Our customers press large, shallow aluminium pans and a few families of flat sheet parts, and still polish them by hand at open wheels. They need a robotic grinding and polishing cell with two loading bays. One operator unloads and reloads a bay while the cell works from the other, and a stop at one bay must not stop the other. Every part gets two abrasive grades in one visit. Tools for six part families must be exchanged without anyone going in.

Dust has to stay inside, and nobody may reach the machinery while it runs. The cell travels by road in sections and is put together in a hall with ordinary lifting gear. The works supply power, air and extraction.

| Target | Value |
|---|---|
| Volume | 24 cells a year |
| Cost to build | 180,000 US dollars at most |
| Largest pan | 1,240 × 380 mm, 56 mm deep |
| Load on each bay's fixture | 1,000 N |
| Payload at the tool mount, tool included | 200 kg, centred 300 mm beyond the mount |
| Tool mount | ISO 9409-1, 160 mm pitch circle |
| Space, all protective gear included | 5.0 m wide, 7.0 m deep, 4.3 m high |
| Mass | 8 t at most |
| Width of any road section | 2.55 m at most |
| From part loaded to bay closed off | 8 s at most |
| Supply | 400 V three-phase, 63 A; air at 6 bar |
| Works' extraction | 200 mm pipe at the rear, 0.7 m³/s |
| Safety | ISO 10218-2, 13854 and 13857 |

The designer's answer:

**Two bays that don't wait for each other**

I start with the bays. A turntable with a fixture on each side is compact, but it moves both fixtures at once, so a stop at one bay stops the other. I give each bay its own table, 1,470 × 850 mm, sliding 1,050 mm in and out through an opening 1,760 wide.

Next, does the arm take the tool to the part, or the part to the tool? A spindle on the arm would have to drag its suction hood along and be exchanged between the two grades. So the arm carries the part to two fixed wheels, 280 mm across and 90 wide, each with a suction chute close under it. Each motor gives 4 kW at 1,440 rpm, or 26 N m: 26 / 0.14 = 186 N at the rim. It stands on an air slide that floats 10 mm either way, so an error in the arm's path moves the slide and air pressure sets the contact force.

The wheel station takes the rear left corner and the electrical cabinets the rear right. From the arm's first axis, the far pan lies 1,650 mm across and 1,740 forward, 2,398 in all. To grip it from above, the wrist works about 250 mm below the shoulder. With the shoulder 320 out, links of 1,125 and 1,160 and the lower arm leaning 85° at most, the wrist reaches 320 + 1,121 + √(1,160² − 348²) = 2,548 mm. That is enough.

**Holding 200 kg at full stretch**

With the forearm level, the payload acts 1,142.5 + 200 + 300 = 1,642 mm from axis 3: 200 × 9.81 × 1.642 = 3,220 N m. With forearm, wrist and drives I estimate 4,500. A 30 N m servo through 193:1 at 85% gives 4,920, and the cycloidal reducer is rated 4,900.

Axis 2 is harder. At full reach I estimate 10,900 N m. A drive of more than twice the size would do it, at a cost in money and weight. A counterweight half a metre behind the axis would weigh about 1.5 t. I use a spring balancer instead. Two nested springs, 34.4 and 22.1 N/mm, pull 17 kN with the arm upright and 31.4 kN at 85° of lean, on a lever of 233 mm: 31.4 × 0.233 = 7.3 kN m. That leaves 3,600 N m. My estimate for the worst forward lean, near 20°, is 4,550, so I use the drive of axis 3 here too. But at 65° of backward lean, with the forearm level, the springs outpull the arm's weight: 4,500 + 6,400 − 5,800 = 5,100.

Axis 1 carries no weight but must swing it. Stretched out, the payload alone has 200 × 3.09² = 1,900 kg m², and with the arm I estimate 3,200; the 11,790 N m peak gives 3.7 rad/s², or 0.52 s at best to reach 110°/s. Axes 4 and 5 each see 200 × 9.81 × 0.5 = 981 N m from the payload, against 1,176 and 1,225. Axis 6, with 430, lets the load's centre lie 0.22 m off its axis. The reducers' own preloaded bearings are to carry the joints; axis 5 also has a ball bearing in its other cheek. Their permitted tilting moments must still be checked, above all at axis 4, where the payload alone gives 200 × 9.81 × 1.3 = 2,550 N m.

The arm's large housings are ductile iron. The wrist housing is aluminium A356, because its weight hangs about a metre from axis 3. At 24 a year a pattern pays and a die doesn't, so all are sand castings, with draft and 3 mm of stock on most machined faces.

The arm bolts to a welded plinth whose top is ground and drilled after welding. Solid bars under the deck take the floor anchors, so no hollow tube is crushed.

**Shutting a bay in seconds**

Two openings of 1,760 leave no room for leaves that slide aside: four such widths make 7.0 m on a 5.0 m front. A rigid lifting door would rise 2.5 m above a 3.2 m opening, past the 4.3 m limit. Hinged leaves would sweep the operator's place. Roll-up cloth doors fit. Cloth, bottom bar and sensing edge weigh about 9 kg, so the roller needs 9 × 9.81 × 0.062 = 5.5 N m of the drive's 32.

A table needs only two positions, so a 40 mm rodless air cylinder moves it, with 750 N at 6 bar. A servo screw would cost more and add nothing. Everything on the table passes 25 mm under a fixed cross beam, and a sensing edge fills 20 of that. Below, two screwed aprons and a bulkhead leave a slot 125 high, or 168 over the table's bed, that no body passes. In front stand three mesh guards, 2,275 high and ending 150 from the door posts. Upright light curtains watch the way in; level ones find someone already inside. While a bay's door is shut, its curtains and edges stop only that door and table, and the arm may enter a bay only when a coded switch proves its door shut.

**A cabin that goes on a lorry**

I split the cabin across the middle into modules 2,440 deep, and again at 2,685 mm of height. Frames are sawn, welded steel tube. The walls and roof come to about 75 m²: in 2 mm sheet that is 1.2 t, while 6 mm plate would add 2.4 t and break the mass limit. Panels are laser-cut trays with bent edges and need no form tools. The table stands are milled after welding, so that weld distortion doesn't reach the rails.

I buy motors, reducers, springs, rails, doors' gear motors, light curtains, cabinets and the tool changer. Five grippers hang on pegs on the left wall and the sixth is on the arm. The pan gripper has four air slides: two run to their stops as the datum, two push the rim home, and check valves hold the part if air fails.

Inside the service door, the floor cables run under a screwed tread cover. The arm's harness rises through the hollow first reducer, loops round axis 2 and enters the elbow from the far side, clear of the lower arm's sweep. A sprung retractor takes up the tool hose.

Assembly goes upward: lower modules, wheel heads, side wall fittings, plinth, arm, upper modules, then tables, doors and guards. For service, the balancer's two jacking bolts hold the springs while its pins come out, and a screwed cover opens the dust box.

**Where it stands against the brief**

- Volume: castings from patterns, and the rest mostly cut, bent and machined, suit 24 a year, but the hours per cell have to be worked out.
- Cost: not costed; parts and hours must be priced against the 180,000 dollars before release. Air-driven tables, bent sheet, sand castings and one drive size for axes 2 and 3 serve it.
- Largest pan: table and gripper take it. Two grades: one wheel for each, with the grades still to be specified. My planned stroke at a wheel is 500 mm, in a strip 90 wide, so most of a 1,240 × 380 mm pan stays unpolished: missed as it stands. The path must cover the full length in five strips (380 / 90 = 4.2); the arm's reach, the time and the room beside the other wheel, round the jaws and under the roof have to be worked out, then tested. At the upper wheel, 2,320 mm up, the pan's top would rise to 2,320 + 1,240 = 3,560, which is 45 under the roof.
- Fixture load: met. With 1,000 N on a front corner and the table's own 650 N, the nearest carriage bears about 1,800 N; each is rated 26.5 kN.
- Payload: missed at full backward lean, where axis 2 needs 5,100 N m and has 4,900: the controller must limit that lean under load. In forward lean my estimates leave 7% at axis 2 and 8% at axis 3, too little to call it met until the moments are worked out from the parts' weights. The motors give 30 N m only up to 1,600 rpm, so fast moves at full load are to be tested.
- Tool mount: met, with eleven M12 threads on a 160 mm circle. Six tools: missed as it stands. The rack has holes for the gripper in use but no pegs there, and its fingers stand 263 mm past the plate, where the wall leaves 108. So two pegs must be added on a bracket that holds them 170 mm further out, and the arm's way past it checked.
- Space: met, at 4.50 × 6.29 × 3.84 m over door drives, guards, hats and duct.
- Mass: about 7 t, an estimate; to be weighed. Whether ordinary lifting gear will do isn't shown: the heaviest lift and its hook height have to be worked out.
- Road width: met, 2.52 m with the duct stub. The front lower module is 3,545 high, because the door portals run through, and needs a low loader and a checked route.
- Bay closing: 3.5 s for the table and 2.6 for the door make 6.1 s; starts and stops are to be tested.
- Supply: met, with 25 + 2 × 8.5 + 2 × 2.2 = 46 A for the drives. Nothing needs more than 6 bar of air.
- Extraction: the pipe fits, and 0.7 m³/s through its 196 bore is 23 m/s. Dust capture, with the slots under the doors open, is to be tested, and combustible aluminium dust needs its own assessment. A flow switch must stop the wheels when suction fails, and the works' collector must be built for aluminium dust and take no steel sparks.
- Independent bays: met for light curtains and sensing edges, which have a circuit for each bay. An emergency stop halts the whole cell, and the arm halts if someone enters a bay whose door isn't shut. So the control must shut a bay's door before loading; the table runs in under it, and the 6.1 s are for a door left open.
- Safety: to be tested. The 25 mm gaps follow ISO 13854 and no body passes the slots, but a hand can reach in under a shut door. The arm's zones therefore also keep it clear of that slot while the bay's curtains are broken, and the ISO 10218-2 assessment is to be done.

Some weak spots stay open. The arm can reach its own roof and walls, so the controller must keep it off them, and the hose off the wrist. Sheet and cloth won't stop it, and from 110°/s (1.92 rad/s) at full stretch it needs about 0.52 / 2 × 1.92 × 3.09 = 1.5 m to stop. So the arm controller gets safety-rated zones, set in by the stopping distance at full load, with a limit of 0.25 m/s at the doors, the wheels and the tool rack, where the arm must come closer than that. At that speed it needs 0.25² / (2 × 3.7 × 3.09) = 0.003 m, besides what it travels while the controller reacts. The model's work cycle is still too fast for that: it strokes 500 mm at a wheel in 1.6 s, or 0.31 m/s, and comes down 350 on the pan in 0.6 s, or 0.58 m/s. These moves must take at least 2.0 and 1.4 s, and the longer polishing path must keep to the limit too. The stopping distances are to be measured. A runaway of axis 1 bends its stop pins, which are then renewed. Nothing yet proves that they stop it: 0.5 × 3,200 × 1.92² = 5,900 J must be set against what they can absorb. Four drill points just break into the dry inside of the wrist housing, and the screws shut them. The service door clears only about 520 mm. The pan rests 599 mm above the floor, which is low for loading by hand. The customers must say whether both will do; if not, the door's travel and the table's height must grow.

The model that follows still lacks the rack's sixth place, the longer polishing path, the loading sequence and the flow switch. I hold back its release for all four, for the sums still open above, and until the arm's zones are set from measured stopping distances: the first three are what the customers need, and the flow switch and the zones keep people from harm.

design.py (build123d, millimetres) builds the pieces and their assembly, and ends with product, the parts list, where each made piece names the folder of its shop programs. Part 1 of 7:

FILE: design.py
"""Two-bay robotic grinding and polishing cell: cabin, roll-up doors, sliding tables, guards, wheel station and a 200 kg six-axis arm."""

import math
from bisect import bisect
from collections import defaultdict, namedtuple
from contextlib import contextmanager
from functools import cache
from itertools import accumulate

from build123d import *


# ---------------------------------------------------------------- machined features
# "on" is a plane on the finished face, with z out of the metal; "at" are points on it. A size is a diameter or (width, height, corner radius).
Facing = namedtuple("Facing", "on size stock hole", defaults=(6, 0))  # open face; hole: a middle with no metal in it
Shoulder = namedtuple("Shoulder", "on size stock boss")  # face round a spigot of diameter boss
BackFacing = namedtuple("BackFacing", "on below width boss size")  # back of a flange, cut from its front
Bore = namedtuple("Bore", "on size depth cored fit", defaults=(0, False))  # fit: H7, with a lead-in
Drilled = namedtuple("Drilled", "on at d depth pointed", defaults=(False,))
Sunk = namedtuple("Sunk", "on at d depth")  # counterbore or spot face
Reamed = namedtuple("Reamed", "on at d depth pointed", defaults=(False,))  # pointed: blind, and ending in the cone of a jobber drill
Tapped = namedtuple("Tapped", "on at d depth through", defaults=(False,))

PITCH = {3: 0.5, 4: 0.7, 5: 0.8, 6: 1, 8: 1.25, 10: 1.5, 12: 1.75, 16: 2, 20: 2.5, 24: 3}
CLEAR = {3: 3.4, 4: 4.5, 5: 5.5, 6: 6.6, 8: 9, 10: 11, 12: 13.5, 16: 17.5, 20: 22, 24: 26}
NUTS = {5: (8, 4.7), 10: (16, 8.4), 16: (24, 14.8)}
WASHERS = {5: (5.3, 10, 1), 8: (8.4, 16, 1.6), 10: (10.5, 20, 2), 12: (13, 24, 2.5)}
SCREW_LENGTHS = (6, 8, 10, 12, 16, 20, 25, 30, 35, 40, 45, 50, 55, 60, 65, 70, 80, 90, 100, 110, 120, 130, 140, 150, 160)
SHORTEST = {6: 12}  # the shortest screw that is stocked in a size
UNSTOCKED = {(5, 10), (6, 25), (12, 35)}  # in through threads, the next length serves for these
LEAD_IN, STOCK, DRAFT, TOOLING_HOLE = 1, 3, 1.5, 5.5
TIGHT, RING_TIGHT = 0.03, 0.08  # interference of keyed hubs and pins; of wrapped bushes
GASKET, GASKET_FITTED, PLUG, PLUG_LENGTH = 2, 1.6, 8, 10
RIVET_NUTS = {8: (11, 9, 9), 12: (16, 11, 13)}  # hole, neck and length of thread
X, Y, Z = Vector(1, 0, 0), Vector(0, 1, 0), Vector(0, 0, 1)
MIDDLE = [(0, 0)]


def on(normal, x=0, y=0, z=0):
    """The plane through a point. Its x is the piece's X (Y on a face that looks along X), reversed on faces that look along +Y or -X, and its y points up on upright faces."""
    return Plane((x, y, z), X if normal.Z else Z.cross(normal), normal)


def ring(d, count, start=0):
    return [(d / 2 * math.cos(a), d / 2 * math.sin(a)) for a in (math.radians(start + 360 * k / count) for k in range(count))]


def grid(dx, dy, nx=2, ny=2, at=(0, 0)):
    return [(at[0] + dx * (i - (nx - 1) / 2), at[1] + dy * (j - (ny - 1) / 2)) for i in range(nx) for j in range(ny)]


def passing(tapped, plane, depth):
    """Clearance holes for the screws of a tapped pattern."""
    return Drilled(plane, tapped.at, CLEAR[tapped.d], depth)


def gauge_seat(normal, x, y, z):
    """One of the two seats at each axis of the arm, which the pins of its mastering gauge enter only at the axis's zero (axis 5: at 90 degrees)"""
    return Reamed(on(normal, x, y, z), MIDDLE, 8.02, 10, True)


# ---------------------------------------------------------------- arm: axes and pose
ARM_FOOT = (-620, 2100, 770)
SHOULDER_OUT, SHOULDER_UP, LOWER_ARM, ELBOW_UP, FOREARM, WRIST_TO_FLANGE = 320, 780, 1125, 200, 1142.5, 200
POSE = {1: -40, 2: -3, 3: 26, 4: 0, 5: 67, 6: 50}
RANGES = {1: (-170, 170), 2: (-65, 85), 3: (-180, 70), 4: (-300, 300), 5: (-130, 130), 6: (-360, 360)}
SPEEDS = {1: 110, 2: 110, 3: 110, 4: 190, 5: 150, 6: 210}
PAYLOAD = 200
OVER_TRAVEL, STOP_LUG, STOP_PAD = 2, 22, (40, 20, 10)  # axes 2, 3 and 5 meet padded stops so many degrees past their ranges; half the width of a lug
# The pads of axes 2 and 3 bear the rated torque at 11 MPa. Past that, an iron heel beside the pad meets the stop, so that no overrun squeezes a pad by more than a fifth
ARM_PAD, STOP_HEEL = (35, 70, 15), (18, 12)
STOP_FACE = STOP_LUG + ARM_PAD[2]

# Cycloidal reducers: the flange's motor side is z = 0, the output face z = length.
Reducer = namedtuple("Reducer", "flange thick case length back gap carrier bore case_pcd case_screws case_m out_pcd out_screws out_m rated")
TURRET_GEAR = Reducer(570, 35, 456, 130, 20, 8, 390, 90, 520, 12, 16, 300, 12, 16, 4900)
ARM_GEAR = Reducer(325, 25, 284, 110, 20, 8, 250, 52, 305, 16, 12, 180, 12, 16, 4900)
ROLL_GEAR = Reducer(250, 20, 200, 65, 10, 7, 170, 45, 228, 12, 10, 125, 8, 10, 1176)
BEND_GEAR = Reducer(221, 20, 186, 64, 10, 6, 135, 19.1, 204, 16, 8, 96, 10, 10, 1225)
TURN_GEAR = Reducer(162, 20, 130, 52, 10, 6, 110, 32, 147, 12, 6, 76, 8, 8, 430)
RATIOS = {1: 185, 2: 193, 3: 193, 4: 155, 5: 145.6, 6: 105}
EFFICIENCY, OVERLOAD = 0.85, 2.5  # of the gearing; what a reducer bears in starting and stopping, times its rating
CENTRE_GEAR_RATIOS = {1: 37, 4: 36.75}
TURRET_OFFSET, ROLL_OFFSET = 185, 80  # pinions of the two hollow reducers, from the axis
TURRET_PINION, ROLL_PINION, CABLE_TUBE_WALL = 60, 30, 5
ROLL_HUB = (36, 40)  # the pinion of axis 4 is keyed in a hub; its 24 teeth, module 1.25, are cut in the solid stem beyond the motor shaft, and drive 104
TURRET_TUBE_SEAL, ROLL_TUBE_SEAL, DUST_BUSH = (100, 120, 12), (55, 70, 8), 30  # DIN 3760 seals on the cable tubes, and foam bushes in them

# Servo motors with brake and resolver: the flange's face is z = 0, the shaft points to +z.
Servo = namedtuple("Servo", "side length pcd m spigot shaft reach flange key torque peak")
ARM_SERVO = Servo(170, 250, 200, 12, 114, 32, 55, 18, 10, 30, 75)
WRIST_SERVO = Servo(100, 200, 115, 8, 95, 19, 35, 12, 6, 7.6, 23)
FOREARM_SERVO = WRIST_SERVO._replace(length=230, torque=10, peak=30)
WRIST_SOCKET, MOTOR_WALL = 85, 28
SPIGOT_LENGTH, CORD, GROOVE = 8, 2.5, 2  # O-rings on the spigots of motors and reducers: cord, and depth of the groove


def case_holes(gear, plane, depth=None):
    return Tapped(plane, ring(gear.case_pcd, gear.case_screws), gear.case_m, depth or round(1.7 * gear.case_m))


def output_holes(gear, plane):
    return Tapped(plane, ring(gear.out_pcd, gear.out_screws, 180 / gear.out_screws), gear.out_m, 2 * gear.out_m)


def motor_holes(servo, plane):
    return Tapped(plane, ring(servo.pcd, 4, 45), servo.m, round(1.4 * servo.m))


def motor_seat(plane, stock=STOCK):
    return [Bore(plane.offset(stock), (ARM_SERVO.side + 6, ARM_SERVO.side + 6, 14), stock, 76), Bore(plane, ARM_SERVO.spigot, 30, ARM_SERVO.spigot - 2 * STOCK, True), motor_holes(ARM_SERVO, plane)]


def oil_plugs(plane):
    """Filler, level, drain and vent, round a motor."""
    return Tapped(plane.offset(STOCK), ring(208, 4), PLUG, MOTOR_WALL + STOCK, True)


# ---------------------------------------------------------------- arm: base
FOOT, FOOT_THICK, BASE_TOP, BASE_ROOF, BASE_UNDER, BASE_TAIL = 740, 35, 180, 172, 145, 400
FOOT_BOLTS = grid(676, 570) + grid(570, 676)
FOOT_DOWELS, PIN_SHANK = [(-345, 120), (345, -120)], 20.04  # the locating pins have r6 shanks, 0.06 tight in the plinth
TURRET_SEAT = 305
# The stop pins of axis 1 meet in their buffers at 170.5 degrees. They bear the drive's peak at 430 MPa; a runaway bends them, and they are renewed
STOP_RADIUS, STOP_PIN, STOP_PIN_LENGTH, STOP_SOCKET, STOP_TIGHT, STOP_SLEEVE = 315, 40, 95, 55, 0.08, (52, 50)
FIXED_STOP_HOLE = Bore(on(Z, -STOP_RADIUS, 0, 160), STOP_PIN, STOP_SOCKET, 0, True)
BASE_GAUGE = gauge_seat(Z, 345, 120, FOOT_THICK + STOCK)
SOCKET_FACE, SOCKET_WINDOW = on(Y, 0, BASE_TAIL, 80), (310, 100, 15)  # connector plate
SOCKET_SCREWS = Tapped(SOCKET_FACE, grid(170, 124, 3, 2), 6, 12)
BASE_TOOLING = Tapped(on(Z, z=BASE_ROOF), grid(420, 360) + grid(360, 420), PLUG, BASE_ROOF - BASE_UNDER + STOCK, True)  # for holding on the mill, then plugged
# The oil of axis 1 drains from the reducer's lower bearing through its carrier and the base's roof to a plug in the front rib
OIL_WAY, OIL_WAY_AT, DRAIN_PLUG = 14, [(172, 0)], 16
DRAIN = Tapped(on(X, 280, 0, 157), MIDDLE, DRAIN_PLUG, 20)
DRAIN_WAYS = [Drilled(on(Z, z=TURRET_SEAT - TURRET_GEAR.length), OIL_WAY_AT, OIL_WAY - 2, 14, True), Drilled(DRAIN.on, MIDDLE, OIL_WAY, DRAIN.on.origin.X - OIL_WAY_AT[0][0] + OIL_WAY / 2, True)]
BASE_CUTS = [
    Facing(on(-Z, y=15), (FOOT + 10, FOOT + 50), 5.5, (520, 520)),
    Sunk(on(-Z, z=BASE_UNDER - 6), output_holes(TURRET_GEAR, None).at, 28, 6),
    Drilled(on(-Z), FOOT_BOLTS, CLEAR[24], FOOT_THICK + STOCK),
    Reamed(on(-Z), [(x, -y) for x, y in FOOT_DOWELS], 20.02, FOOT_THICK + STOCK),
    Facing(on(Z, z=BASE_TOP), 480, 4, 90),
    Bore(on(Z, z=BASE_TOP), TURRET_GEAR.carrier, BASE_TOP - TURRET_SEAT + TURRET_GEAR.length, 100, True),
    passing(output_holes(TURRET_GEAR, None), on(Z, z=BASE_TOP), BASE_TOP - BASE_UNDER),
    Sunk(on(Z, z=FOOT_THICK + 6), FOOT_BOLTS, 50, 6),
    Bore(FIXED_STOP_HOLE.on.offset(STOCK), STOP_PIN + 8, STOCK),
    FIXED_STOP_HOLE,
    Bore(on(Z, DRAIN.on.origin.X + 12, 0, BASE_ROOF), (24, 80, 11), 30),
    Facing(SOCKET_FACE, (400, 170), 10),
    Bore(SOCKET_FACE, SOCKET_WINDOW, 28),
    SOCKET_SCREWS,
]

# ---------------------------------------------------------------- arm: turning frame and balancer
DECK_TOP, DECK_UNDER, TUBE_HOLE, TURRET_MOTOR_SEAT, SHOULDER_SEAT, SHOULDER_MOTOR_SEAT, LEDGE = 404, 368, 108, 395, -40, 145, 608
FRAME_ROWS = [(325, 90, 270, -110, 90, 3), (385, 80, 420, -205, 128, 3.5), (450, 90, 475, -170, 138, 4), (510, 105, 490, -140, 138, 4), (610, 122, 496, -138, 125, 4),
              (700, 134, 499, -120, 85, 4), (780, 140, 500, -110, 62, 4), (849, 154, 486, -110, 56, 4), (907, 193, 447, -110, 54, 4), (946, 251, 389, -110, 52, 4), (958, 295, 345, -110, 52, 4)]
SHOULDER_FACE = on(-Y, SHOULDER_OUT, SHOULDER_SEAT, SHOULDER_UP)
SHOULDER_MOTOR_FACE = on(Y, SHOULDER_OUT, SHOULDER_MOTOR_SEAT, SHOULDER_UP)
TURRET_FACE, TURRET_MOTOR_FACE = on(-Z, z=TURRET_SEAT), on(Z, 0, TURRET_OFFSET, TURRET_MOTOR_SEAT)
FRAME_WINDOW, FRAME_CABLE_HOLE = on(Y, 290, 0, 505), on(-X, 150, 0, 505)
PIVOT_X, BALANCER_Y, PIVOT_Z, CRANK = -380, -195, 600, 240
CRADLE_THICK, CRADLE_INSIDE, CRADLE_OUTSIDE, CRADLE_BAR = 80, 155, 203, 352
CRADLE_FACE = on(-X, PIVOT_X + CRADLE_THICK / 2, BALANCER_Y, CRADLE_BAR)
CRADLE_SCREWS = Tapped(CRADLE_FACE, grid(50, 0, 4, 1, (-65, 0)), 20, 34)
STOP_PIN_HOLE = Bore(on(-Z, STOP_RADIUS, 0, TURRET_SEAT), STOP_PIN, STOP_SOCKET, 0, True)
FRAME_GAUGES = [gauge_seat(Z, -250, 0, DECK_TOP), gauge_seat(X, 500, -15, SHOULDER_UP)]
# Both stops of axis 2 are one horseshoe, under eight screws of the reducer and on four hardened dowels.
# Their holes are drilled and reamed through block, reducer flange and frame together, once the screws are tight
STOP_BLOCK, STOP_BLOCK_THICK, STOP_HORN = (285, 336), 50, 25
STOP_SCREWS, STOP_DOWELS = case_holes(ARM_GEAR, None).at[8:], Reamed(SHOULDER_FACE, ring(ARM_GEAR.case_pcd, 8, 180 / ARM_GEAR.case_screws)[4:], 11.98, 20, True)
STOP_BLOCK_BORE = Bore(on(Z, z=STOP_BLOCK_THICK), STOP_BLOCK[0], STOP_BLOCK_THICK, STOP_BLOCK[0] - 2 * STOCK)
STOP_BLOCK_HOLES, STOP_BLOCK_DOWELS = Drilled(STOP_BLOCK_BORE.on, STOP_SCREWS, CLEAR[ARM_GEAR.case_m], STOP_BLOCK_THICK), STOP_DOWELS._replace(on=STOP_BLOCK_BORE.on, depth=STOP_BLOCK_THICK, pointed=False)
TURRET_PLUGS, SHOULDER_PLUGS = Tapped(on(Z, z=DECK_TOP), grid(45, 0, 3, 1, (-175, 0)), PLUG, DECK_TOP - DECK_UNDER, True), oil_plugs(SHOULDER_MOTOR_FACE)
LEVEL_PLUG = Tapped(on(-Y, 0, -293, 354), MIDDLE, PLUG, 14)  # the oil of axis 1 is filled through the deck until it covers the centre gear and shows here
LEVEL_WAY = Drilled(LEVEL_PLUG.on, MIDDLE, PLUG - 1.2, 48)
FRAME_CUTS = [
    Facing(on(-Z, 0, 0, TURRET_SEAT), (710, 620), 9, (300, 300)),
    Bore(TURRET_FACE, TURRET_GEAR.case, 40, TURRET_GEAR.case - 2 * STOCK, True),
    Bore(on(-Z, z=DECK_UNDER), TURRET_TUBE_SEAL[1], TURRET_TUBE_SEAL[2] + LEAD_IN, TUBE_HOLE, True),
    case_holes(TURRET_GEAR, TURRET_FACE),
    STOP_PIN_HOLE,
    *motor_seat(TURRET_MOTOR_FACE, 10),
    Bore(SHOULDER_FACE.offset(4), ARM_GEAR.flange + 5, 4, ARM_GEAR.case - 2 * STOCK),
    Bore(SHOULDER_FACE, ARM_GEAR.case, 24, ARM_GEAR.case - 2 * STOCK, True),
    case_holes(ARM_GEAR, SHOULDER_FACE),
    *motor_seat(SHOULDER_MOTOR_FACE),
    Bore(on(Z, CRADLE_FACE.origin.X - 12, -108, DECK_TOP - 4), (24, 290, 11), DECK_TOP - 4 - TURRET_SEAT),
    Bore(on(Z, 0, -250, TURRET_MOTOR_SEAT + 6), (440, 100, 14), 6),  # flat for the vise
]
PIVOT_PIN, PIN_BUSH, PIN_SCREWS = 30, 34, ring(54, 2, 90)
CRADLE_CUTS = [passing(CRADLE_SCREWS, on(-X, -CRADLE_THICK / 2, 0, CRADLE_BAR - PIVOT_Z), CRADLE_THICK)] + [
    cut for s in (1, -1) for face in [on(Y * s, y=s * CRADLE_OUTSIDE)] for cut in (Bore(face, PIVOT_PIN, CRADLE_OUTSIDE - CRADLE_INSIDE + 1, 0, True), Tapped(face, PIN_SCREWS, 8, 14))]
EAR_ANGLE = math.degrees(math.atan2(SHOULDER_UP - PIVOT_Z, SHOULDER_OUT - PIVOT_X))  # the spring is at dead centre when the lower arm is upright
BALANCER, BALANCER_WALL, BALANCER_FRONT = 280, 10, 295
BALANCER_REAR, HONED_BORE, HONED_TO, GUIDE_RING, BALANCER_NOSE, WIPER = -410, 260.4, -50, (250, 15), 54, (50, 7)  # the piston runs in the honed length, short of the welds
RING_LIP, RING_BARB = 3, 0.6  # the guide ring is stretched over a lip into its groove
BALANCER_ROD, ROD_LENGTH, CLEVIS_LENGTH, CLEVIS_THROAT, CLEVIS_GAP, CLEVIS_WIDTH, PISTON_THICK = 40, 710, 125, 100, 46, 80, 26
# Coil and wire. Together the springs pull 17 kN upright and 31 kN at full reach, at 355 and 650 MPa; on the stop of axis 2 they are 42 off solid.
# Neither is slender enough to buckle. Each is centred at both ends, and an acetal tube on the piston keeps the inner one off the outer
OUTER_SPRING, INNER_SPRING, SPRING_FITTED = (228, 26), (174, 20), 638.7
SPRING_SEAT, SPRING_STEP, SPRING_GUIDE, SPRING_GUIDE_SPIGOT = OUTER_SPRING[0] - OUTER_SPRING[1] - 2, 12, (120, 150, 320), 8  # the steps that centre the outer spring are the seats of the inner one
SPRING_GUIDE_SCREWS = Tapped(on(-Z), ring(sum(SPRING_GUIDE[:2]) / 2, 4, 45), 6, 20)
PISTON_HOLES = passing(SPRING_GUIDE_SCREWS, on(-Z, z=-PISTON_THICK), PISTON_THICK + SPRING_STEP)
REAR_CAP_SCREWS = Tapped(on(-Z, z=BALANCER_REAR), ring(BALANCER - BALANCER_WALL, 12), 5, 12)
# An M20 draw bar in the rod's front thread pulls the springs in. The lid's two jacking bolts then hold the piston while clevis and pins go in or come out,
# and are backed off and locked for work
BALANCER_LID, JACKS, JACK_OUT = 15, ring(180, 2, 90), 35
BALANCER_CUTS = [Bore(on(Y * s, y=s * BALANCER / 2), 50, BALANCER_WALL + 4) for s in (1, -1)]
ROD_ENDS = [Tapped(on(-Z), MIDDLE, 20, 36), Tapped(on(Z, z=ROD_LENGTH), MIDDLE, 20, 36)]
CLEVIS_SCREWS = Tapped(on(-Y, y=-CLEVIS_WIDTH / 2), PIN_SCREWS, 8, (CLEVIS_WIDTH - CLEVIS_GAP) / 2, True)
CLEVIS_BLOCK = ((-28, -CLEVIS_WIDTH / 2, -CLEVIS_LENGTH), (28, CLEVIS_WIDTH / 2, 38))
CLEVIS_CUTS = [Drilled(on(-Z, z=-CLEVIS_LENGTH), MIDDLE, CLEAR[20], CLEVIS_LENGTH - CLEVIS_THROAT), Bore(on(X, 28, 0, 80 - CLEVIS_THROAT), (CLEVIS_GAP, 160, 8.5), 56),
               Bore(CLEVIS_SCREWS.on, PIVOT_PIN, CLEVIS_WIDTH, 0, True), CLEVIS_SCREWS]

# ---------------------------------------------------------------- arm: lower arm, along z from axis 2
LOWER_ROWS = [(-183, -228, -156, -26, 26, 4), (-171, -234, -154, -71, 71, 4), (-131, -243, -152, -131, 131, 4.5), (-71, -256, -150, -171, 171, 5), (0, -274, -150, -185, 185, 5),
              (110, -312, -146, -176, 176, 4.5), (270, -346, -118, -152, 152, 4), (450, -358, -108, -136, 136, 4), (640, -366, -116, -130, 130, 4), (750, -371, -130, -132, 132, 4),
              (840, -372, -171, -137, 137, 4), (970, -352, -171, -158, 158, 4.5), (1125, -322, -172, -180, 180, 5), (1194, -316, -173, -166, 166, 5),
              (1252, -306, -174, -127, 127, 4.5), (1291, -292, -176, -69, 69, 4), (1303, -284, -178, -25, 25, 4)]
LOWER_WALL, HUB_WEB, HUB_ACCESS, PILOT = 13, 30, 216, 5
ELBOW_SEAT, ELBOW_MOTOR_SEAT, ELBOW_RIM = -125, 125, -168
LOW_HUB = on(Y, 0, SHOULDER_SEAT - ARM_GEAR.length, 0)
TOP_HUB = on(Y, 0, ELBOW_SEAT - ARM_GEAR.length, LOWER_ARM)
HUB_COVER_SCREWS = Tapped(on(-Y, 0, -322, LOWER_ARM), ring(234, 6), 6, 11)
EAR = on(-Y, -CRANK * math.cos(math.radians(EAR_ANGLE)), BALANCER_Y, -CRANK * math.sin(math.radians(EAR_ANGLE)))
LOWER_CABLE_HOLE = on(-X, -100, -275, 880)
BUFFER_SCREW = Tapped(on(X, 134, -205, 690), MIDDLE, 10, 19)  # a rubber bumper on the casting's front; the travel of axis 3 ends on the stop pads
SHOULDER_PAD, ELBOW_PAD = (-97.5, 183), (-149.5, 211)  # middles of the stop pads: y, and the radius from their axis
LOWER_GAUGES = [gauge_seat(X, 186, -212, 0), gauge_seat(-X, -181, -247, LOWER_ARM)]
LOWER_CUTS = [
    Bore(LOW_HUB.offset(PILOT + 24), 290, 24),
    Bore(LOW_HUB.offset(PILOT), ARM_GEAR.carrier, PILOT, 0, True),
    Bore(on(Y, 0, ELBOW_RIM + 8, LOWER_ARM), 336, 8, ARM_GEAR.case),
    Bore(on(Y, 0, ELBOW_RIM, LOWER_ARM), ARM_GEAR.case + 8, ELBOW_RIM - TOP_HUB.origin.Y - PILOT, ARM_GEAR.case),
    Bore(TOP_HUB.offset(PILOT + STOCK), ARM_GEAR.case + 4, STOCK),
    Bore(TOP_HUB.offset(PILOT), ARM_GEAR.carrier, PILOT, 0, True),
    *[passing(output_holes(ARM_GEAR, None), hub, HUB_WEB + STOCK) for hub in (LOW_HUB, TOP_HUB)],
    Bore(HUB_COVER_SCREWS.on.offset(28), 256, 28, HUB_ACCESS),
    HUB_COVER_SCREWS,
    *[Sunk(on(-Y, *hub.offset(-HUB_WEB - 5).origin), output_holes(ARM_GEAR, None).at, 26, 5) for hub in (LOW_HUB, TOP_HUB)],
    Sunk(EAR.offset(24), MIDDLE, 50, 7),
    Bore(EAR.offset(17), PIN_BUSH, 40, 0, True),
]

# ---------------------------------------------------------------- arm: arm housing and forearm, along x from axis 3
HOUSING_REAR, HOUSING_FRONT, HOUSING_TOP, HOUSING_WALL, GEAR_CASE, GEAR_CASE_THICK = -260, 190, 400, 13, 300, 70
HOUSING_ROWS = [(HOUSING_REAR, 112, 398, -112, 112, 3.5), (-235, 100, 399, -115, 115, 3.5), (-140, 70, 396, -120, 120, 3.5), (0, 52, 380, -120, 120, 3.2),
                (90, 48, 364, -126, 126, 2.7), (160, 48, 354, -146, 146, 2.2), (HOUSING_FRONT + STOCK, 48, 352, -151, 151, 2.05)]
ELBOW_FACE, ELBOW_MOTOR_FACE = on(-Y, y=ELBOW_SEAT), on(Y, y=ELBOW_MOTOR_SEAT)
HOUSING_NOSE, HOUSING_BACK = on(X, HOUSING_FRONT, 0, ELBOW_UP), on(-X, HOUSING_REAR, 0, 255)
NOSE_WINDOW, NOSE_WINDOW_AT, BACK_WINDOW = (112, 170, 14), [(0, 51)], (140, 190, 40)
HOUSING_CABLE_HOLE, CABLE_HOLE, BUNDLE, HARNESS_BUSH = on(Y, -90, 0, 290), 64, 46, 40
# When axis 3 bends over backward the lower arm sweeps the housing's near side, as far as x = 145. So the harness crosses ahead of that, in two clamps
# under the hose saddle, and enters from the far side
HARNESS_CROSSING, HARNESS_CLAMP_SCREWS = Vector(225, 0, HOUSING_TOP - BUNDLE / 2 - 2), Tapped(on(Z), grid(84, 0, 2, 1), 6, 12, True)
GEAR_CASE_SCREWS = Tapped(HOUSING_NOSE, ring(272, 12, 135)[:10], 12, 20)
GEAR_CASE_DOWELS = ring(272, 2)
DOWEL_POSITION, JIG_POSITION = 0.03, 0.05  # diameter of the zone in which each of a pair of pin holes lies, from the mill and from a drill jig
BACK_COVER_SCREWS = Tapped(HOUSING_BACK, grid(164, 150), 6, 11)  # in a face that is left as cast
SADDLE_SCREWS = Tapped(on(Z, -40, 0, HOUSING_TOP), grid(130, 50), 8, 16)
HARNESS_CLAMPS = grid(0, 154, 1, 2, (HARNESS_CROSSING.X - SADDLE_SCREWS.on.origin.X, 0))
ELBOW_PLUGS = oil_plugs(ELBOW_MOTOR_FACE)
HOUSING_GAUGE = gauge_seat(-X, -170, -88, 0)
HOUSING_CUTS = [
    Bore(ELBOW_FACE.offset(4), 346, 4, ARM_GEAR.case - 2 * STOCK),
    Bore(ELBOW_FACE, ARM_GEAR.case, 24, ARM_GEAR.case - 2 * STOCK, True),
    case_holes(ARM_GEAR, ELBOW_FACE),
    *motor_seat(ELBOW_MOTOR_FACE),
    Facing(HOUSING_NOSE, 316, 7),
    GEAR_CASE_SCREWS,
    Reamed(HOUSING_NOSE, GEAR_CASE_DOWELS, 9.98, 16),
    Facing(SADDLE_SCREWS.on, (180, 96), 5),
    SADDLE_SCREWS,
]
ROLL_SEAT = HOUSING_FRONT + GEAR_CASE_THICK
ROLL_MOTOR_FACE = on(-Z, 0, ROLL_OFFSET, 0)
GEAR_CASE_WEB = 21
GEAR_CASE_TOOLING = Tapped(on(-Z), ring(160, 4)[:3], PLUG, GEAR_CASE_WEB, True)  # for holding on the mill, then plugged
ROLL_PLUGS = [Tapped(on(out, *(out * (GEAR_CASE / 2) + Z * (GEAR_CASE_WEB + 6))), MIDDLE, PLUG, 14) for out in (Y.rotate(Axis.Z, 60), -Y)]  # filler at the oil level, and drain
ROLL_OIL_WAYS = [Drilled(plug.on, MIDDLE, PLUG - 1.2, (GEAR_CASE - ROLL_GEAR.case) / 2 + 1) for plug in ROLL_PLUGS]
GEAR_CASE_GAUGE, TUBE_GAUGE = gauge_seat(-Y, 0, -GEAR_CASE / 2, 40), gauge_seat(-Y, 0, -103, 15)
GEAR_CASE_CUTS = [
    Sunk(on(Z, z=GEAR_CASE_THICK), GEAR_CASE_SCREWS.at, 20, 14),
    passing(GEAR_CASE_SCREWS, on(Z, z=GEAR_CASE_THICK - 14), GEAR_CASE_THICK - 14),
    case_holes(ROLL_GEAR, on(Z, z=GEAR_CASE_THICK), 23),
    Bore(ROLL_MOTOR_FACE, WRIST_SERVO.spigot, SPIGOT_LENGTH + 1, 0, True),
    Bore(ROLL_MOTOR_FACE.offset(-SPIGOT_LENGTH - 1), ROLL_HUB[0] + 3, 13),
    motor_holes(WRIST_SERVO, ROLL_MOTOR_FACE),
    Reamed(on(-Z), GEAR_CASE_DOWELS, 10.02, 16),
]
WRIST_REAR = -420  # from axis 5
TUBE_LENGTH, TUBE_FLANGE, TUBE_FLANGE_THICK, TUBE_PILOT = FOREARM + WRIST_REAR - ROLL_SEAT - ROLL_GEAR.length, 246, 20, 170
WRIST_SCREWS = Tapped(on(-X, WRIST_REAR), ring(220, 12, 15), 10, 23)
TUBE_CUTS = [
    Facing(on(-Z, z=-PILOT), 212, 6, 50),
    Bore(on(-Z, z=-PILOT), ROLL_GEAR.carrier, PILOT, 56, True),
    output_holes(ROLL_GEAR, on(-Z)),
    Facing(on(Z, z=TUBE_LENGTH), TUBE_FLANGE + 6, 6, 140),
    Bore(on(Z, z=TUBE_LENGTH), TUBE_PILOT, PILOT + 1, 150, True),
    BackFacing(on(Z, z=TUBE_LENGTH), TUBE_FLANGE_THICK, 20, 200, TUBE_FLANGE + 4),
    passing(WRIST_SCREWS, on(Z, z=TUBE_LENGTH), TUBE_FLANGE_THICK),
]

# ---------------------------------------------------------------- arm: wrist, along x from axis 5
WRIST_ROWS = [(WRIST_REAR - PILOT - STOCK, -124, 124, -123, 123, 2.05), (-392, -130, 130, -123, 123, 2.4), (-330, -150, 150, -120, 120, 3), (-226, -158, 158, -118, 118, 3.6),
              (-100, -158, 158, -128, 128, 4), (0, -158, 158, -137, 137, 4.5), (52, -158, 158, -127, 127, 4.5), (97, -156, 156, -97, 97, 4.5), (127, -150, 150, -52, 52, 4.5), (135, -146, 146, -20, 20, 4.5)]
FORK_GAP, FORK_THROAT, CHEEK, TILT_SEAT, BELT_SPAN, MOTOR_PLATE_SEAT, MOTOR_PLATE = 88, -210, 165, 82, 300, 150, 150
COVER_FRONT, COVER_REAR, COVER_FLANGE, COVER_HEIGHT, COVER_PANEL = 128, 95, 8, 36, 2
COVER_MIDDLE, COVER_FACE = (COVER_FRONT - BELT_SPAN - COVER_REAR) / 2, (540, 270)
COVER_HOLES = [*ring(2 * COVER_FRONT - 16, 16, -90)[:9], *[(x - BELT_SPAN, y) for x, y in ring(2 * COVER_REAR - 16, 8, 90)[:5]],
               *[(-share * BELT_SPAN, s * (COVER_FRONT - 8 - share * (COVER_FRONT - COVER_REAR))) for share in (0.25, 0.75, 0.5) for s in (-1, 1)]]
COVER_SCREWS = [Tapped(Plane((0, s * CHEEK, 0), X, Y * s), COVER_HOLES, 5, 12) for s in (-1, 1)]
BEND_SEAT = on(-Y, y=-TILT_SEAT - BEND_GEAR.length + BEND_GEAR.thick)
BEND_SCREWS = case_holes(BEND_GEAR, BEND_SEAT, 22)
MOTOR_PLATE_SCREWS = Tapped(on(-Y, -BELT_SPAN, -MOTOR_PLATE_SEAT), grid(36, 124), 6, 14)
CHEEK_BEARING, CHEEK_BEARING_AT, CHEEK_TIGHT = (80, 125, 22), 100, 0.02  # ball bearing 6016 C3: the cheek is M7, and the trunnion g6, so that it floats
INPUT_BEARING = (30, 10, 22)  # diameter, from and to: the bearing that locates the input shaft inside the reducer of axis 5
BELT_PITCH, BELT_WIDTH, BELT_TAKE_UP, PULLEY_TEETH, PULLEY_AT = 5, 25, 3, (32, 40), 162
BELT_WAY, BELT_WAY_AT, BELT_WAY_FLOOR = (160, 80, 12), -168, PULLEY_AT - 2  # milled across the two ribs between motor and reducer, so that both runs of the belt pass clear
MOTOR_WINDOW, CAP_ROOM = (108, 108, 14), (118, 118, 20)
WRIST_CUTS = [
    *[Facing(on(Y * s, COVER_MIDDLE, s * CHEEK), COVER_FACE, 6) for s in (-1, 1)],
    Bore(on(-Y, y=-CHEEK), BEND_GEAR.flange + 3, CHEEK + BEND_SEAT.origin.Y, BEND_GEAR.case - 2 * STOCK),
    Bore(BEND_SEAT, BEND_GEAR.case, 40, BEND_GEAR.case - 2 * STOCK, True),
    BEND_SCREWS,
    Bore(on(-Y, -BELT_SPAN, -CHEEK), MOTOR_PLATE + 2 * BELT_TAKE_UP + 1, CHEEK - MOTOR_PLATE_SEAT, 100),
    MOTOR_PLATE_SCREWS,
    Bore(on(-Y, BELT_WAY_AT, -CHEEK), BELT_WAY, CHEEK - BELT_WAY_FLOOR),
    Bore(on(Y, y=CHEEK_BEARING_AT + 28), 140, 4, 110),
    Bore(on(Y, y=CHEEK_BEARING_AT + 24), CHEEK_BEARING[1] - CHEEK_TIGHT, 24, 110, True),
    *COVER_SCREWS,
    Facing(WRIST_SCREWS.on.offset(PILOT), 256, 6, 110),
    Shoulder(WRIST_SCREWS.on, 260, PILOT, TUBE_PILOT - 0.04),
    WRIST_SCREWS,
]
TILT, TILT_REAR, TILT_FRONT, TILT_SIDE, ADAPTER_THICK = 168, -75, 85, 85, 33
TRUNNION_SCREWS = Tapped(on(Y, y=TILT_SEAT), ring(58, 4, 45), 8, 16)
WRIST_GAUGE, TILT_GAUGE = gauge_seat(X, WRIST_ROWS[-1][0], 115, 0), gauge_seat(Z, 0, 0, TILT / 2)
# The motor adapter comes down between two pads on the cheeks: the pads' angle from the throat, their middle along the tool axis, and their backs from it
WRIST_STOP, WRIST_PAD_ALONG = 180 - RANGES[5][1] - OVER_TRAVEL, 108
WRIST_PAD_BACK = math.sqrt((TILT / 2) ** 2 - (FORK_GAP - STOP_PAD[1]) ** 2) + STOP_PAD[2]
TOOL_RELIEF, WRIST_WALL = (206, 178, 330), 12  # diameter, from and to along the tool axis: on either stop, flange, adapter and sensor lie 3 clear in a scallop of the throat
CAP_SCREWS = Tapped(on(-X, TILT_REAR), ring(150, 4), 5, 12)
TILT_CUTS = [
    Facing(on(X, TILT_FRONT), TILT + 6, 5, 90),
    case_holes(TURN_GEAR, on(X, TILT_FRONT), 14),
    Facing(CAP_SCREWS.on, TILT + 6, 5, 90),
    CAP_SCREWS,
    *[Facing(on(Y * s, y=s * TILT_SIDE), 150, 5) for s in (-1, 1)],
    Bore(on(-Y, y=-TILT_SIDE), BEND_GEAR.carrier, TILT_SIDE - TILT_SEAT, 0, True),
    output_holes(BEND_GEAR, on(-Y, y=-TILT_SEAT)),
    Bore(on(Y, y=TILT_SIDE), CHEEK_BEARING[0], TILT_SIDE - TILT_SEAT, 0, True),
    Bore(TRUNNION_SCREWS.on, 36, 30),
    TRUNNION_SCREWS,
]
FLANGE_THICK = WRIST_TO_FLANGE - TILT_FRONT - ADAPTER_THICK - TURN_GEAR.length
TOOL_SCREWS = Tapped(on(Z, z=FLANGE_THICK), ring(160, 12)[1:], 12, 18, True)  # ISO 9409-1-160-11-M12, with a 100 H7 centring bore and a 12 H7 pin hole
TOOL_PILOT, TOOL_DOWEL = 100, [(80, 0)]
BETWEEN_SCREWS = X.rotate(Axis.Z, 45)
ADAPTER_GAUGE, FLANGE_GAUGE = (gauge_seat(BETWEEN_SCREWS, *(BETWEEN_SCREWS * r + Z * z)) for r, z in ((TILT / 2, 10), (100, FLANGE_THICK - 9)))
WRIST_COVER_CUTS = [Facing(on(-Z, COVER_MIDDLE), COVER_FACE, 4), Drilled(on(-Z), COVER_HOLES, CLEAR[5], COVER_FLANGE)]
MOTOR_CAP_CUTS = [Facing(on(-Z), TILT + 6, 4, 90), passing(CAP_SCREWS, on(-Z), COVER_FLANGE)]
ADAPTER_CUTS = [passing(case_holes(TURN_GEAR, None), on(-Z), ADAPTER_THICK), motor_holes(WRIST_SERVO, on(-Z))]
TURN_PLUGS = [Tapped(on(out, *(out * (TILT / 2) + Z * (SPIGOT_LENGTH + 7))), MIDDLE, PLUG, 14) for s in (1, -1) for out in [Y.rotate(Axis.Z, 15) * s]]  # filler and drain of axis 6
TURN_OIL_WAYS = [Drilled(plug.on, MIDDLE, PLUG - 1.2, (TILT - WRIST_SERVO.spigot) / 2 + 1) for plug in TURN_PLUGS]
FLANGE_CUTS = [Sunk(on(Z, z=FLANGE_THICK - 8), output_holes(TURN_GEAR, None).at, 15, 9), passing(output_holes(TURN_GEAR, None), on(Z, z=FLANGE_THICK - 17), FLANGE_THICK - 17),
               TOOL_SCREWS, Reamed(TOOL_SCREWS.on, TOOL_DOWEL, 12, TOOL_SCREWS.depth)]

# ---------------------------------------------------------------- arm: connector plate, boards and hose package
SOCKET_PLATE, SOCKET_PLATE_THICK, SOCKETS, SOCKET_FIXING = (364, 148, 8), 4, grid(0, 46, 1, 2, (-98, 0)), grid(84, 0, 2, 1)
BRAKE_BOARD, BRAKE_BOARD_AT, MEASURING_BOARD_AT, BOARD_HOLES, BOARD_THICK, BOARD_STANDOFF = (96, 80), (3, 0), (102, 0), grid(86, 30), 1.6, 10
BRAKE_BUTTONS, BRAKE_PLUG = grid(13, 0, 6, 1), 32
BUTTON_SLOT, BUTTON_COVER, BUTTON_COVER_HOLES = (78, 12, 5), (104, 24, 4), grid(92, 0, 2, 1)
SADDLE_THICK, RETRACTOR, RETRACTOR_AT, HOSE, HOSE_HEIGHT = 6, (660, 124, 116), (140, 0), 54, 74
RETRACTOR_FEET, JUNCTION, JUNCTION_AT, JUNCTION_FEET = grid(340, 152, at=(-120, 0)), (150, 200, 150), (-100, 250), grid(0, 226, 1, 2)

# ---------------------------------------------------------------- gripper, along z from the tool flange
TOOL_ADAPTER, SENSOR, HOSE_ARM, SPACER, CHANGER_MASTER, CHANGER_TOOL = 25, 62, 6, 52, 50, 45
SENSOR_SCREWS, SENSOR_BODY = Tapped(on(Z, z=TOOL_ADAPTER), ring(134, 12, 15), 8, 18), 190
CHANGER_HOLES, CHANGER_PILOT, STACK_PIN, STACK_PINS = ring(100, 4, 45), 50, 8, ring(84, 2)  # sensor and changer bring their own pilots and pins
TOOL_ADAPTER_CUTS = [Sunk(SENSOR_SCREWS.on, TOOL_SCREWS.at, 26, 15), passing(TOOL_SCREWS, on(Z, z=TOOL_ADAPTER - 15), TOOL_ADAPTER - 15), SENSOR_SCREWS,
                     Reamed(SENSOR_SCREWS.on, TOOL_DOWEL, 12.03, TOOL_ADAPTER), Reamed(SENSOR_SCREWS.on, STACK_PINS[:1], STACK_PIN + 0.03, 10)]
SPACER_CUTS = [Drilled(on(Z, z=SPACER), CHANGER_HOLES, CLEAR[10], SPACER), *[Reamed(face, STACK_PINS[:1], STACK_PIN + 0.03, 10, True) for face in (on(Z, z=SPACER), on(-Z))]]
HOSE_RADIUS, HOSE_CLAMPS, HOSE_CLAMP_FEET = 235, (20, 85), grid(96, 0, 2, 1)
GRIPPER_PLATE, GRIPPER_THICK, CLAMP_X, CLAMP_Y, CLAMP_SIDE, CLAMP_LENGTH, CLAMP_STROKE, CLAMP_NOSE = (700, 380, 12), 20, 300, 128, 62, 130, 20, 12
CLAMP_SCREWS = Tapped(on(-Z), grid(44, 72, at=(0, -14)), 6, 12)
CLAMP_RAIL, CLAMP_RAIL_AT, CLAMP_PISTON_AT = (23, 20), [(0, 17)], [(0, -12)]  # a size 25 ball rail takes the finger's 77 N m
FINGER_SCREWS = Tapped(on(Y, 0, CLAMP_LENGTH / 2 + CLAMP_STROKE + CLAMP_NOSE, CLAMP_SIDE / 2), grid(30, 30), 6, CLAMP_NOSE, True)
FINGER, FINGER_THICK, JAW, JAW_DROP, JAW_HOLES = (60, 260), 12, 28, 205, grid(34, 0, 2, 1)
JAW_VEE, JAW_VEE_DEPTH = 10, 10  # the rim of the pan wedges in a square vee
JAW_GROOVE = Bore(Plane(Vector(0, JAW_VEE, JAW - JAW_VEE_DEPTH) + (Z - Y).normalized() * 10, X, Y + Z).offset(20), (90, 20, 7), 20)
JAW_BLOCK = ((-30, -22.5, 0), (30, 22.5, JAW))
JAW_CUTS = [JAW_GROOVE, Tapped(on(Z, 0, -8, JAW), JAW_HOLES, 6, JAW, True)]
VALVE_BOX_AT, VALVE_BOX_FEET, RACK_HOLES = (-255, 20), grid(0, 140, 1, 2), grid(340, 0, 2, 1, (0, 100))
# The datum fingers run to the end of their stroke at 6 bar, 720 N together. The other two meet the rim 4 short of theirs at 3.5 bar, 420 N, and push it home
DATUM_Y = CLAMP_Y + 4
CLAMPS = [(x, y) for x in (-CLAMP_X, CLAMP_X) for y in (-CLAMP_Y, DATUM_Y)]
PLATE_DOWELS = Reamed(on(Z, z=GRIPPER_THICK), STACK_PINS, STACK_PIN + 0.03, GRIPPER_THICK)
RACK_EYE, PEG, PEG_HEAD, PEG_LENGTH = 30, 18, 27, 30  # a parked gripper hangs on two pegs
CUPS, CUP_THREAD = grid(640, 288), Tapped(on(-Z), MIDDLE, 8, 12)  # the parked grippers have suction cups, for flat work

# ---------------------------------------------------------------- cabin: two lower and two upper welded modules
HALF_WIDTH, MODULE, SKID_TOP, RAIL_Z, STOREY, ROOF, LANTERN_TOP, LANTERN_DEPTH = 2050, 2440, 150, 2175, 2685, 3605, 3840, 800
TUBE, SHEET, PANEL_DEPTH, DECK_THICK, LONGEST_BEND = 60, 2, 25, 3, 2040
FRAME_TUBE, SKID_TUBE, WIDE_TUBE, BEAM_TUBE, LIGHT_TUBE = (TUBE, TUBE, 4), (TUBE, SKID_TOP, 5), (TUBE, 140, 4), (TUBE, 180, 4), (50, 50, 4)
DEPTH, INSIDE, DECK = 2 * MODULE, HALF_WIDTH - TUBE, TUBE + DECK_THICK
WALL_SPAN, WALL_HEIGHT, BAND_HEIGHT, UPPER_HEIGHT = MODULE - 2 * TUBE, RAIL_Z - SKID_TOP, STOREY - RAIL_Z - 2 * TUBE, ROOF - STOREY
CROSS_SKIDS = ((30, 110, 810, 1320, 1820, 2410), (2470, 3000, 3540, 3980, 4420, 4850))
UPPER_BOLTS = (-800, 0, 800)
BRACKET, BRACKET_THICK, BRACKET_FROM_END, BRACKET_HOLES = (120, 105, 90), 8, 65, grid(70, 0, 2, 1, (0, 65))
LUG, LUG_WALL, LUG_TOP, LUG_FROM_END, LUG_STUD, STUD_TOP = (100, 55, 90), 8, 72, 220, 55, 125
TIE, TIE_THICK, TIE_BOLT, EARTH_SCREW, TERMINAL_LENGTH, TIE_HEIGHTS = (70, 110, 2), 10, (0, 25), (0, -25), 26, ((500, 2400), (2800, 3400))  # ties between the modules
LEAF, NICHE_WIDTH, NICHE_TOP, NICHE_DEPTH, RECESS_POST, RECESS_BACK, SHELF_TOP = 765, 815, 410, 150, 3345, 1430, 420
WINDOW, SMALL_WINDOW, WINDOW_TOP, WINDOW_RIM, PANE = (550, 840), (550, 585), 1845, 24, 4
PANE_LAP, PANE_HOLE, PANE_SPACER = 10, 10, (5.3, 8)  # a pane floats between the wall and an inner frame, whose screws pull up on steel spacers
MESH_PITCH, GUARD_WIRE, WINDOW_WIRE = 40, 3, 1.5
HATCH, HATCH_AT, HATCH_BUTTONS, HATCH_STOP, HATCH_LOCK = (610, 1080), (20, 700), grid(62, 0, 4, 1, (120, 345)), (-65, 350), (-225, -5)
BUTTON_HOLE = 22.5  # IEC 60947-5-1, for 22 mm devices
PUSH_HEAD = [(15, 0), (15, 9), (11, 10), (11, 13), (0, 13)]
STOP_HEAD = [(15, 0), (15, 18), (22, 18), (22, 32, 8), (0, 32)]
POLE_HEAD = [(28, 0), (28, 10), (12, 14), (12, 105), (34, 120), (34, 195), (0, 195)]
Guide = namedtuple("Guide", "width height total carriage holes m length fixings")
DOOR_GUIDE = Guide(15, 15, 28, (34, 62), grid(26, 26), 4, 1320, grid(0, 180, 1, 7))  # profile rail 15
DOOR_RAIL_Y, DOOR_RAIL_X, DOOR_CARRIAGES = 1685, 2001, (-330, 330)
SERVICE_DOOR, SERVICE_DOOR_Y, SERVICE_DOOR_X, SERVICE_OPENING, SERVICE_TRAVEL, JAMB = (810, 1985), 1965, 2018, 2107, 560, 50

# The leaf opens against a rubber buffer at its head and one at its foot, and shuts on a rubber strip down the post, so that no blow reaches carriages or lock
DOOR_BUFFER, DOOR_BUFFER_STUD, DOOR_BUFFER_X, DOOR_STOP_REACH, DOOR_STOP_THICK, DOOR_STRIP = 30, Tapped(on(Z), MIDDLE, 8, 20), SERVICE_DOOR_X - 6, 50, 8, (20, 1900, 10)
FOOT_GUIDE, FOOT_GUIDE_THICK, FOOT_SPACER, FOOT_GUIDE_Z, FOOT_GUIDE_HOLES = 80, 6, 16, 110, grid(44, 0, 2, 1)
DOOR_THICK, DOOR_FOOT_GUIDES, LOCK, LOCK_FEET, LOCK_PLATE, LOCK_PLATE_THICK, LOCK_OFFSET = 42, (1630, 2290), (32, 120), grid(0, 140, 1, 2), (60, 170, 4), 8, 14
HANDLE_Y, HANDLE_Z, HANDLE_SPAN, HANDLE_OUT, HANDLE_ROD, HANDLE_BEND = 2235, 1160, 740, 105, 25, 50
HATCH_WINDOW, WALL_WINDOW = ((5, WINDOW_TOP - (size[1] + SKID_TOP + RAIL_Z) / 2) for size in (SMALL_WINDOW, WINDOW))
NICHE_WINDOW = (0, WINDOW_TOP - (WINDOW[1] + NICHE_TOP + RAIL_Z) / 2)
SERVICE_DOOR_Z = RAIL_Z - DOOR_GUIDE.total - SERVICE_DOOR[1] / 2
DOOR_WINDOW = (-35, WINDOW_TOP - WINDOW[1] / 2 - SERVICE_DOOR_Z)
HATCH_CENTRE = (HATCH_AT[0], HATCH_AT[1] - SKID_TOP - WALL_HEIGHT / 2)
HATCH_DEPTH, HINGE, HINGE_PIN, HINGE_AXIS, HINGE_LEAF, HATCH_SWING = 14, (12, 40), 18, 8, 14, 90  # two weld-on lift-off hinges
HATCH_HINGES = grid(0, 800, 1, 2, (HATCH[0] / 2 + HINGE_LEAF, 0))
CAM_THICK, CAM_SQUARE, CAM_REACH = 3, 7, 47
CAM_SCREW = Tapped(on(-Z, z=-HATCH_DEPTH - SHEET - 0.2 - CAM_THICK), MIDDLE, 5, 18)
HANDLE_HOLES = grid(0, HANDLE_SPAN, 1, 2, (HANDLE_Y - SERVICE_DOOR_Y, HANDLE_Z - SERVICE_DOOR_Z))
RECESS_FRONT, RECESS_REAR = RECESS_POST + TUBE / 2, DEPTH - TUBE
CABINET, CABINET_Y, CONTROLLER, CONTROLLER_Y, CONTROLLER_STAND = (745, 1660, 540), 4425, (610, 600, 500), 3710, 235
CABINET_FEET = grid(360, 480)
STACK_LIGHT = (HALF_WIDTH + 55, 3265, RAIL_Z + 55)
LUBRICATOR_FEET, AIR_UNIT_FEET, LAMP_FEET = grid(380, 0, 2, 1, (0, 40)), grid(340, 0, 2, 1), (-560, 560)
LAMP_SLOT = 3  # the lamp's feet are slotted along it
REAR_PANEL, ROOF_TUBES = 2 * INSIDE / 5, ((820, 1610), (3270, 4060, 4790))
RECESS_SLOT, RECESS_SLOT_AT = (420, 90, 20), (-380, 140 - (RAIL_Z + DECK) / 2)
DUCT, DUCT_X, DUCT_Z = 200, -1335, 190  # extraction spigot
TREAD, TREAD_AT, TREAD_THICK, TREAD_POSTS = (430, 2040), (1070, 2480), 3, grid(380, 620, 2, 4)  # a walk-on cover over the cables on the deck
TREAD_BAR, TREAD_POST = 30, Tapped(on(Z, z=35), MIDDLE, 6, 14)
UPPER_RIB, UPPER_RIBS = (30, 30, 2), (380, 1110, 1840)

# ---------------------------------------------------------------- roll-up doors, about the middle of a bay
BAY, OPENING, DOOR_POST, DOOR_POST_HEIGHT, PORTAL = 1030, 1760, (130, 80), 3295, 930
DOOR_POST_HOLES, PLUG_HOLE, HOOD, HOOD_DEPTH, HOOD_LENGTH, HOOD_CORNER = (223, 1650, 3187), 25, 280, 235, 2040, 50
ROLLER_Y, ROLLER_Z, ROLLER, ROLLER_WALL, ROLLER_LENGTH, STUB, ROLLER_DISC = -102, DOOR_POST_HEIGHT + HOOD / 2, 100, 3, 1700, 25, 8
NECK, NECK_LENGTH = 70, 80  # the zip beads wind on a neck at each end, where their 8.5 turns build up no higher than the cloth
END_PLATE, END_PLATE_X, END_PLATE_HOLES, HOOD_SCREW_X = 6, 1015, (-60, 60), 980
PORTAL_HOLES = (*DOOR_POST_HOLES, *(ROLLER_Z + z for z in END_PLATE_HOLES))
DOOR_BEARING, DOOR_BEARING_HOLES, BEARING_PAD, GEARBOX_HOLES = (95, 95, 12), grid(70, 70), 12, ring(136, 4)  # flanged unit UCF205
IDLE_STUB, DRIVE_STUB, STUB_BORE, KEY, KEY_AT, DISC_SPAN = 324, 474, STUB + 0.02, (8, 50, 7), 412, 150  # two discs hold each stub in line
MOUNT_HOLE, MOUNT_COLLAR = 16, 2  # the gearbox rides on the stub, and four pairs of rubber bushes take its torque
KEYWAY = [Bore(on(Y, 0, STUB / 2, KEY_AT), (*KEY[:2], 3.9), 4)]  # DIN 6885 A 8 x 7
BEARING_GRUB, WORM_GRUB = (Tapped(on(Y, 0, r, z), MIDDLE, 5, r - STUB / 2 + 1, True) for r, z in ((16.85, 29), (20, 137)))
WORM_AT = (-36, 92)  # the worm's axis: across from the roller, and out from the hood
CURTAIN, CURTAIN_ROLL, CURTAIN_WIDTH, BOTTOM_BAR, BOTTOM_BAR_Z, DOOR_TRAVEL = 1, 62, 1790, (30, 90, 2), 3215, 2500
STUB_START, CURTAIN_TAIL = ROLLER_LENGTH / 2 - 14 - DISC_SPAN, ROLLER_Z - BOTTOM_BAR_Z - BOTTOM_BAR[1] / 2
DOOR_RATIO, STRAP, STRAPS = 7.5, 2, (-840, 0, 840)
STRAP_Y = (CURTAIN + STRAP - DOOR_POST[1]) / 2
BEAD, GUIDE_SLOT, BAR_LENGTH, DOOR_EDGE = 3, 1.6, OPENING - 10, (24, 30)  # a zip bead on each side of the cloth runs behind the lips of its guide
# A slider is screwed into each end of the bottom bar. Its fin runs between the lips of the guide, so that the bar can't swing in the draught
BAR_PLUG, BAR_COLLAR, BAR_FIN = (30, 84, BOTTOM_BAR[0] - 2 * BOTTOM_BAR[2] - 0.3), 2, (15, GUIDE_SLOT - 0.4)
BAR_SLIDER_BLOCK = ((-BAR_PLUG[0], -BAR_PLUG[1] / 2, -BOTTOM_BAR[0] / 2), (BAR_COLLAR + BAR_FIN[0], BAR_PLUG[1] / 2, BOTTOM_BAR[0] / 2))
BAR_SLIDER_CUTS = [Bore(on(Z * s, x, 0, s * BOTTOM_BAR[0] / 2), (40, BAR_PLUG[1] + 30, 11), (BOTTOM_BAR[0] - left) / 2) for s in (1, -1) for x, left in ((-20, BAR_PLUG[2]), (BAR_COLLAR + 20, BAR_FIN[1]))]
BAR_SLIDER_SCREW = Tapped(on(Z, -BAR_PLUG[0] / 2, 0, BAR_PLUG[2] / 2), MIDDLE, 5, 16)
DOOR_SWITCH, DOOR_SWITCH_AT, SWITCH_FEET, DOOR_TAG = (30, 70, 26), (780, 15), grid(44, 0, 2, 1), (40, 24, 4)  # on the cross beam, it reads a tag on the shut curtain
RECEIVER, RECEIVER_Z, RECEIVER_FEET = (44, 50, 45), 2640, grid(0, 64, 1, 2)

# ---------------------------------------------------------------- tables, about the middle of a bay
TABLE, TABLE_Y, TABLE_Z, TABLE_THICK, TABLE_TRAVEL = (1470, 850, 10), -525, 520, 15, 1050
BED, BED_Y, BED_TOP, BED_THICK, RAIL_SEAT, CHEEK_X = (654, 1590), 50, 452, 15, 2, 110
TABLE_GUIDE = Guide(23, 22, 40, (48, 84), grid(35, 35), 6, 1560, grid(0, 120, 1, 13))  # profile rail 25, every second hole used
RAIL_X, CARRIAGES, RUNNER = 260, (-650, -290), (50, 30, 460)
STAND_FOOT, STAND_Y, STAND_THICK, STAND_SCREWS = (340, 780, 10), 460, 12, grid(290, 700)  # the stand is milled after welding, and screwed to two pads over the cross tubes
GREASE_BLOCK, GREASE_AT, GREASE_FEET = (50, 40, 24), (170, -150), grid(66, 0, 2, 1)
SLIDER_Y, SLIDER, CYLINDER_CAP = -500, 160, 60  # rodless air cylinder
DRIVE_PIN, DRIVE_PLATE, DRIVE_PLATE_THICK, DRIVE_PLATE_SCREWS = 20, (90, 50, 6), 6, grid(66, 0, 2, 1)  # the pin of the slider floats across and up in a slot
CYLINDER_FEET = grid(76, TABLE_TRAVEL + SLIDER + CYLINDER_CAP, at=(0, TABLE_TRAVEL / 2))
PAN, PAN_Y, PAN_DEPTH, PAN_RIM = (1240, 380, 60), -690, 56, 16
NEST, NEST_SEAT, NEST_HOLES = (130, 70, 76), 64, grid(80, 0, 2, 1, (0, 12))
NEST_BLOCK = ((-NEST[0] / 2, -NEST[1] / 2, 0), (NEST[0] / 2, NEST[1] / 2, NEST[2]))
NEST_CUTS = [Bore(on(Z, 0, -NEST[1] / 2, NEST[2]), (NEST[0] + 30, 2 * PAN_RIM - 5, 11), NEST[2] - NEST_SEAT), Sunk(on(Z, z=NEST[2]), NEST_HOLES, 18, 40), Drilled(on(Z, z=NEST[2] - 40), NEST_HOLES, CLEAR[8], NEST[2] - 40)]
NEST_WALL = PAN_RIM - 2.5 - NEST[1] / 2
NEST_LEAD_IN = Bore(Plane((0, NEST_WALL + 3, NEST[2] - 3), X, Z - Y).offset(5), (NEST[0] + 30, 14, 6.5), 5)  # 6 x 45 degrees
END_NESTS = grid(PAN[0] + 1 - 2 * NEST_WALL, 0, 2, 1, (0, PAN_Y + 30))
NESTS = grid(1000, PAN[1] + NEST[1] - 2 * PAN_RIM + 6, at=(0, PAN_Y))
RESTS, REST = grid(1240, 0, 2, 1, (0, -380)) + grid(380, 0, 2, 1, (0, -300)) + grid(1360, 0, 2, 1, (0, -800)), (70, 40, 120)
REST_HOLES = grid(0, 80, 1, 2)
EYES, SHIELD_HOLES, SHIELD = grid(1390, 700, at=(0, TABLE_Y - 40)), grid(560, 0, 3, 1, (0, -205)), (1340, 78)
EYE_TOP, TABLE_LUG, TABLE_LUGS = 40, (36, 78, 12), [(610, -925), (712, -690)]
SLOT_EDGE = (40, 20)  # all that a table carries passes 25 under the cross beam (ISO 13854, fingers), and a sensing edge fills the gap
BED_TOOLING = Drilled(on(Z), grid(380, 700, 2, 3), TOOLING_HOLE, BED_THICK)  # for holding on the mill
BED_CUTS = [*[Bore(on(Z, s * (RAIL_X + 3.5)), (TABLE_GUIDE.width + 7, TABLE_GUIDE.length + 24, 11), RAIL_SEAT) for s in (-1, 1)],  # the inner edges are the rails' datums
            Tapped(on(Z, z=-RAIL_SEAT), [(s * RAIL_X, s * y) for s in (-1, 1) for _, y in TABLE_GUIDE.fixings], TABLE_GUIDE.m, BED_THICK - RAIL_SEAT, True),
            Tapped(on(Z, y=SLIDER_Y - BED_Y), CYLINDER_FEET, 8, BED_THICK, True)]

# ---------------------------------------------------------------- guards, from the front post
GUARDS = grid(2100, 0, 3, 1, (0, -1205))  # all three end 150 from the door posts, too near for a body to pass (ISO 13857)
GUARD_SPAN, GUARD_TOP, GUARD_WAIST, GUARD_SILL, GUARD_FOOT, GUARD_TUBE = 950, 2275, 695, 70, 12, (50, 50, 5)
GUARD_POST = GUARD_TOP - LIGHT_TUBE[0] - GUARD_FOOT
UPRIGHT_BEAM, UPRIGHT_BEAM_Z, LEVEL_BEAM_Z, CURTAIN_BAR = 1150, 1025, 150, 36
LEVEL_BEAM, CARRIER = 835, 6
BUTTON_BOX, BUTTON_BOX_Z, BUTTON_BOX_FEET, BUTTON_PLATE = (76, 290, 62), 1215, grid(0, 310, 1, 2), 8
HOOK_Z, HOOK_WIDTH, HOOK_THICK, HOOK_PAD, HOOK_OUT, HOOK_UP, HAT_EYE, HAT_HANG = 1405, 10, 4, 70, 36, 20, 30, 121

# ---------------------------------------------------------------- plinth, valve stand, wheel station and tool rack
PLINTH_TOP, PLINTH_THICK, PLINTH, PLINTH_WALL, PLINTH_FOOT = 800, 39.5, 620, 12, 20  # a weldment of its own, whose top is ground flat and drilled after welding
SOLE_BAR, SOLE_BARS, SOLE_HOLES = (80, TUBE, 500), grid(740, 0, 2, 1), grid(0, 140, 1, 4)  # solid under the deck, where eight M20 floor anchors pass
SOLE_SCREWS = Tapped(on(Z, z=TUBE), grid(0, 140, 1, 3), 16, 35)
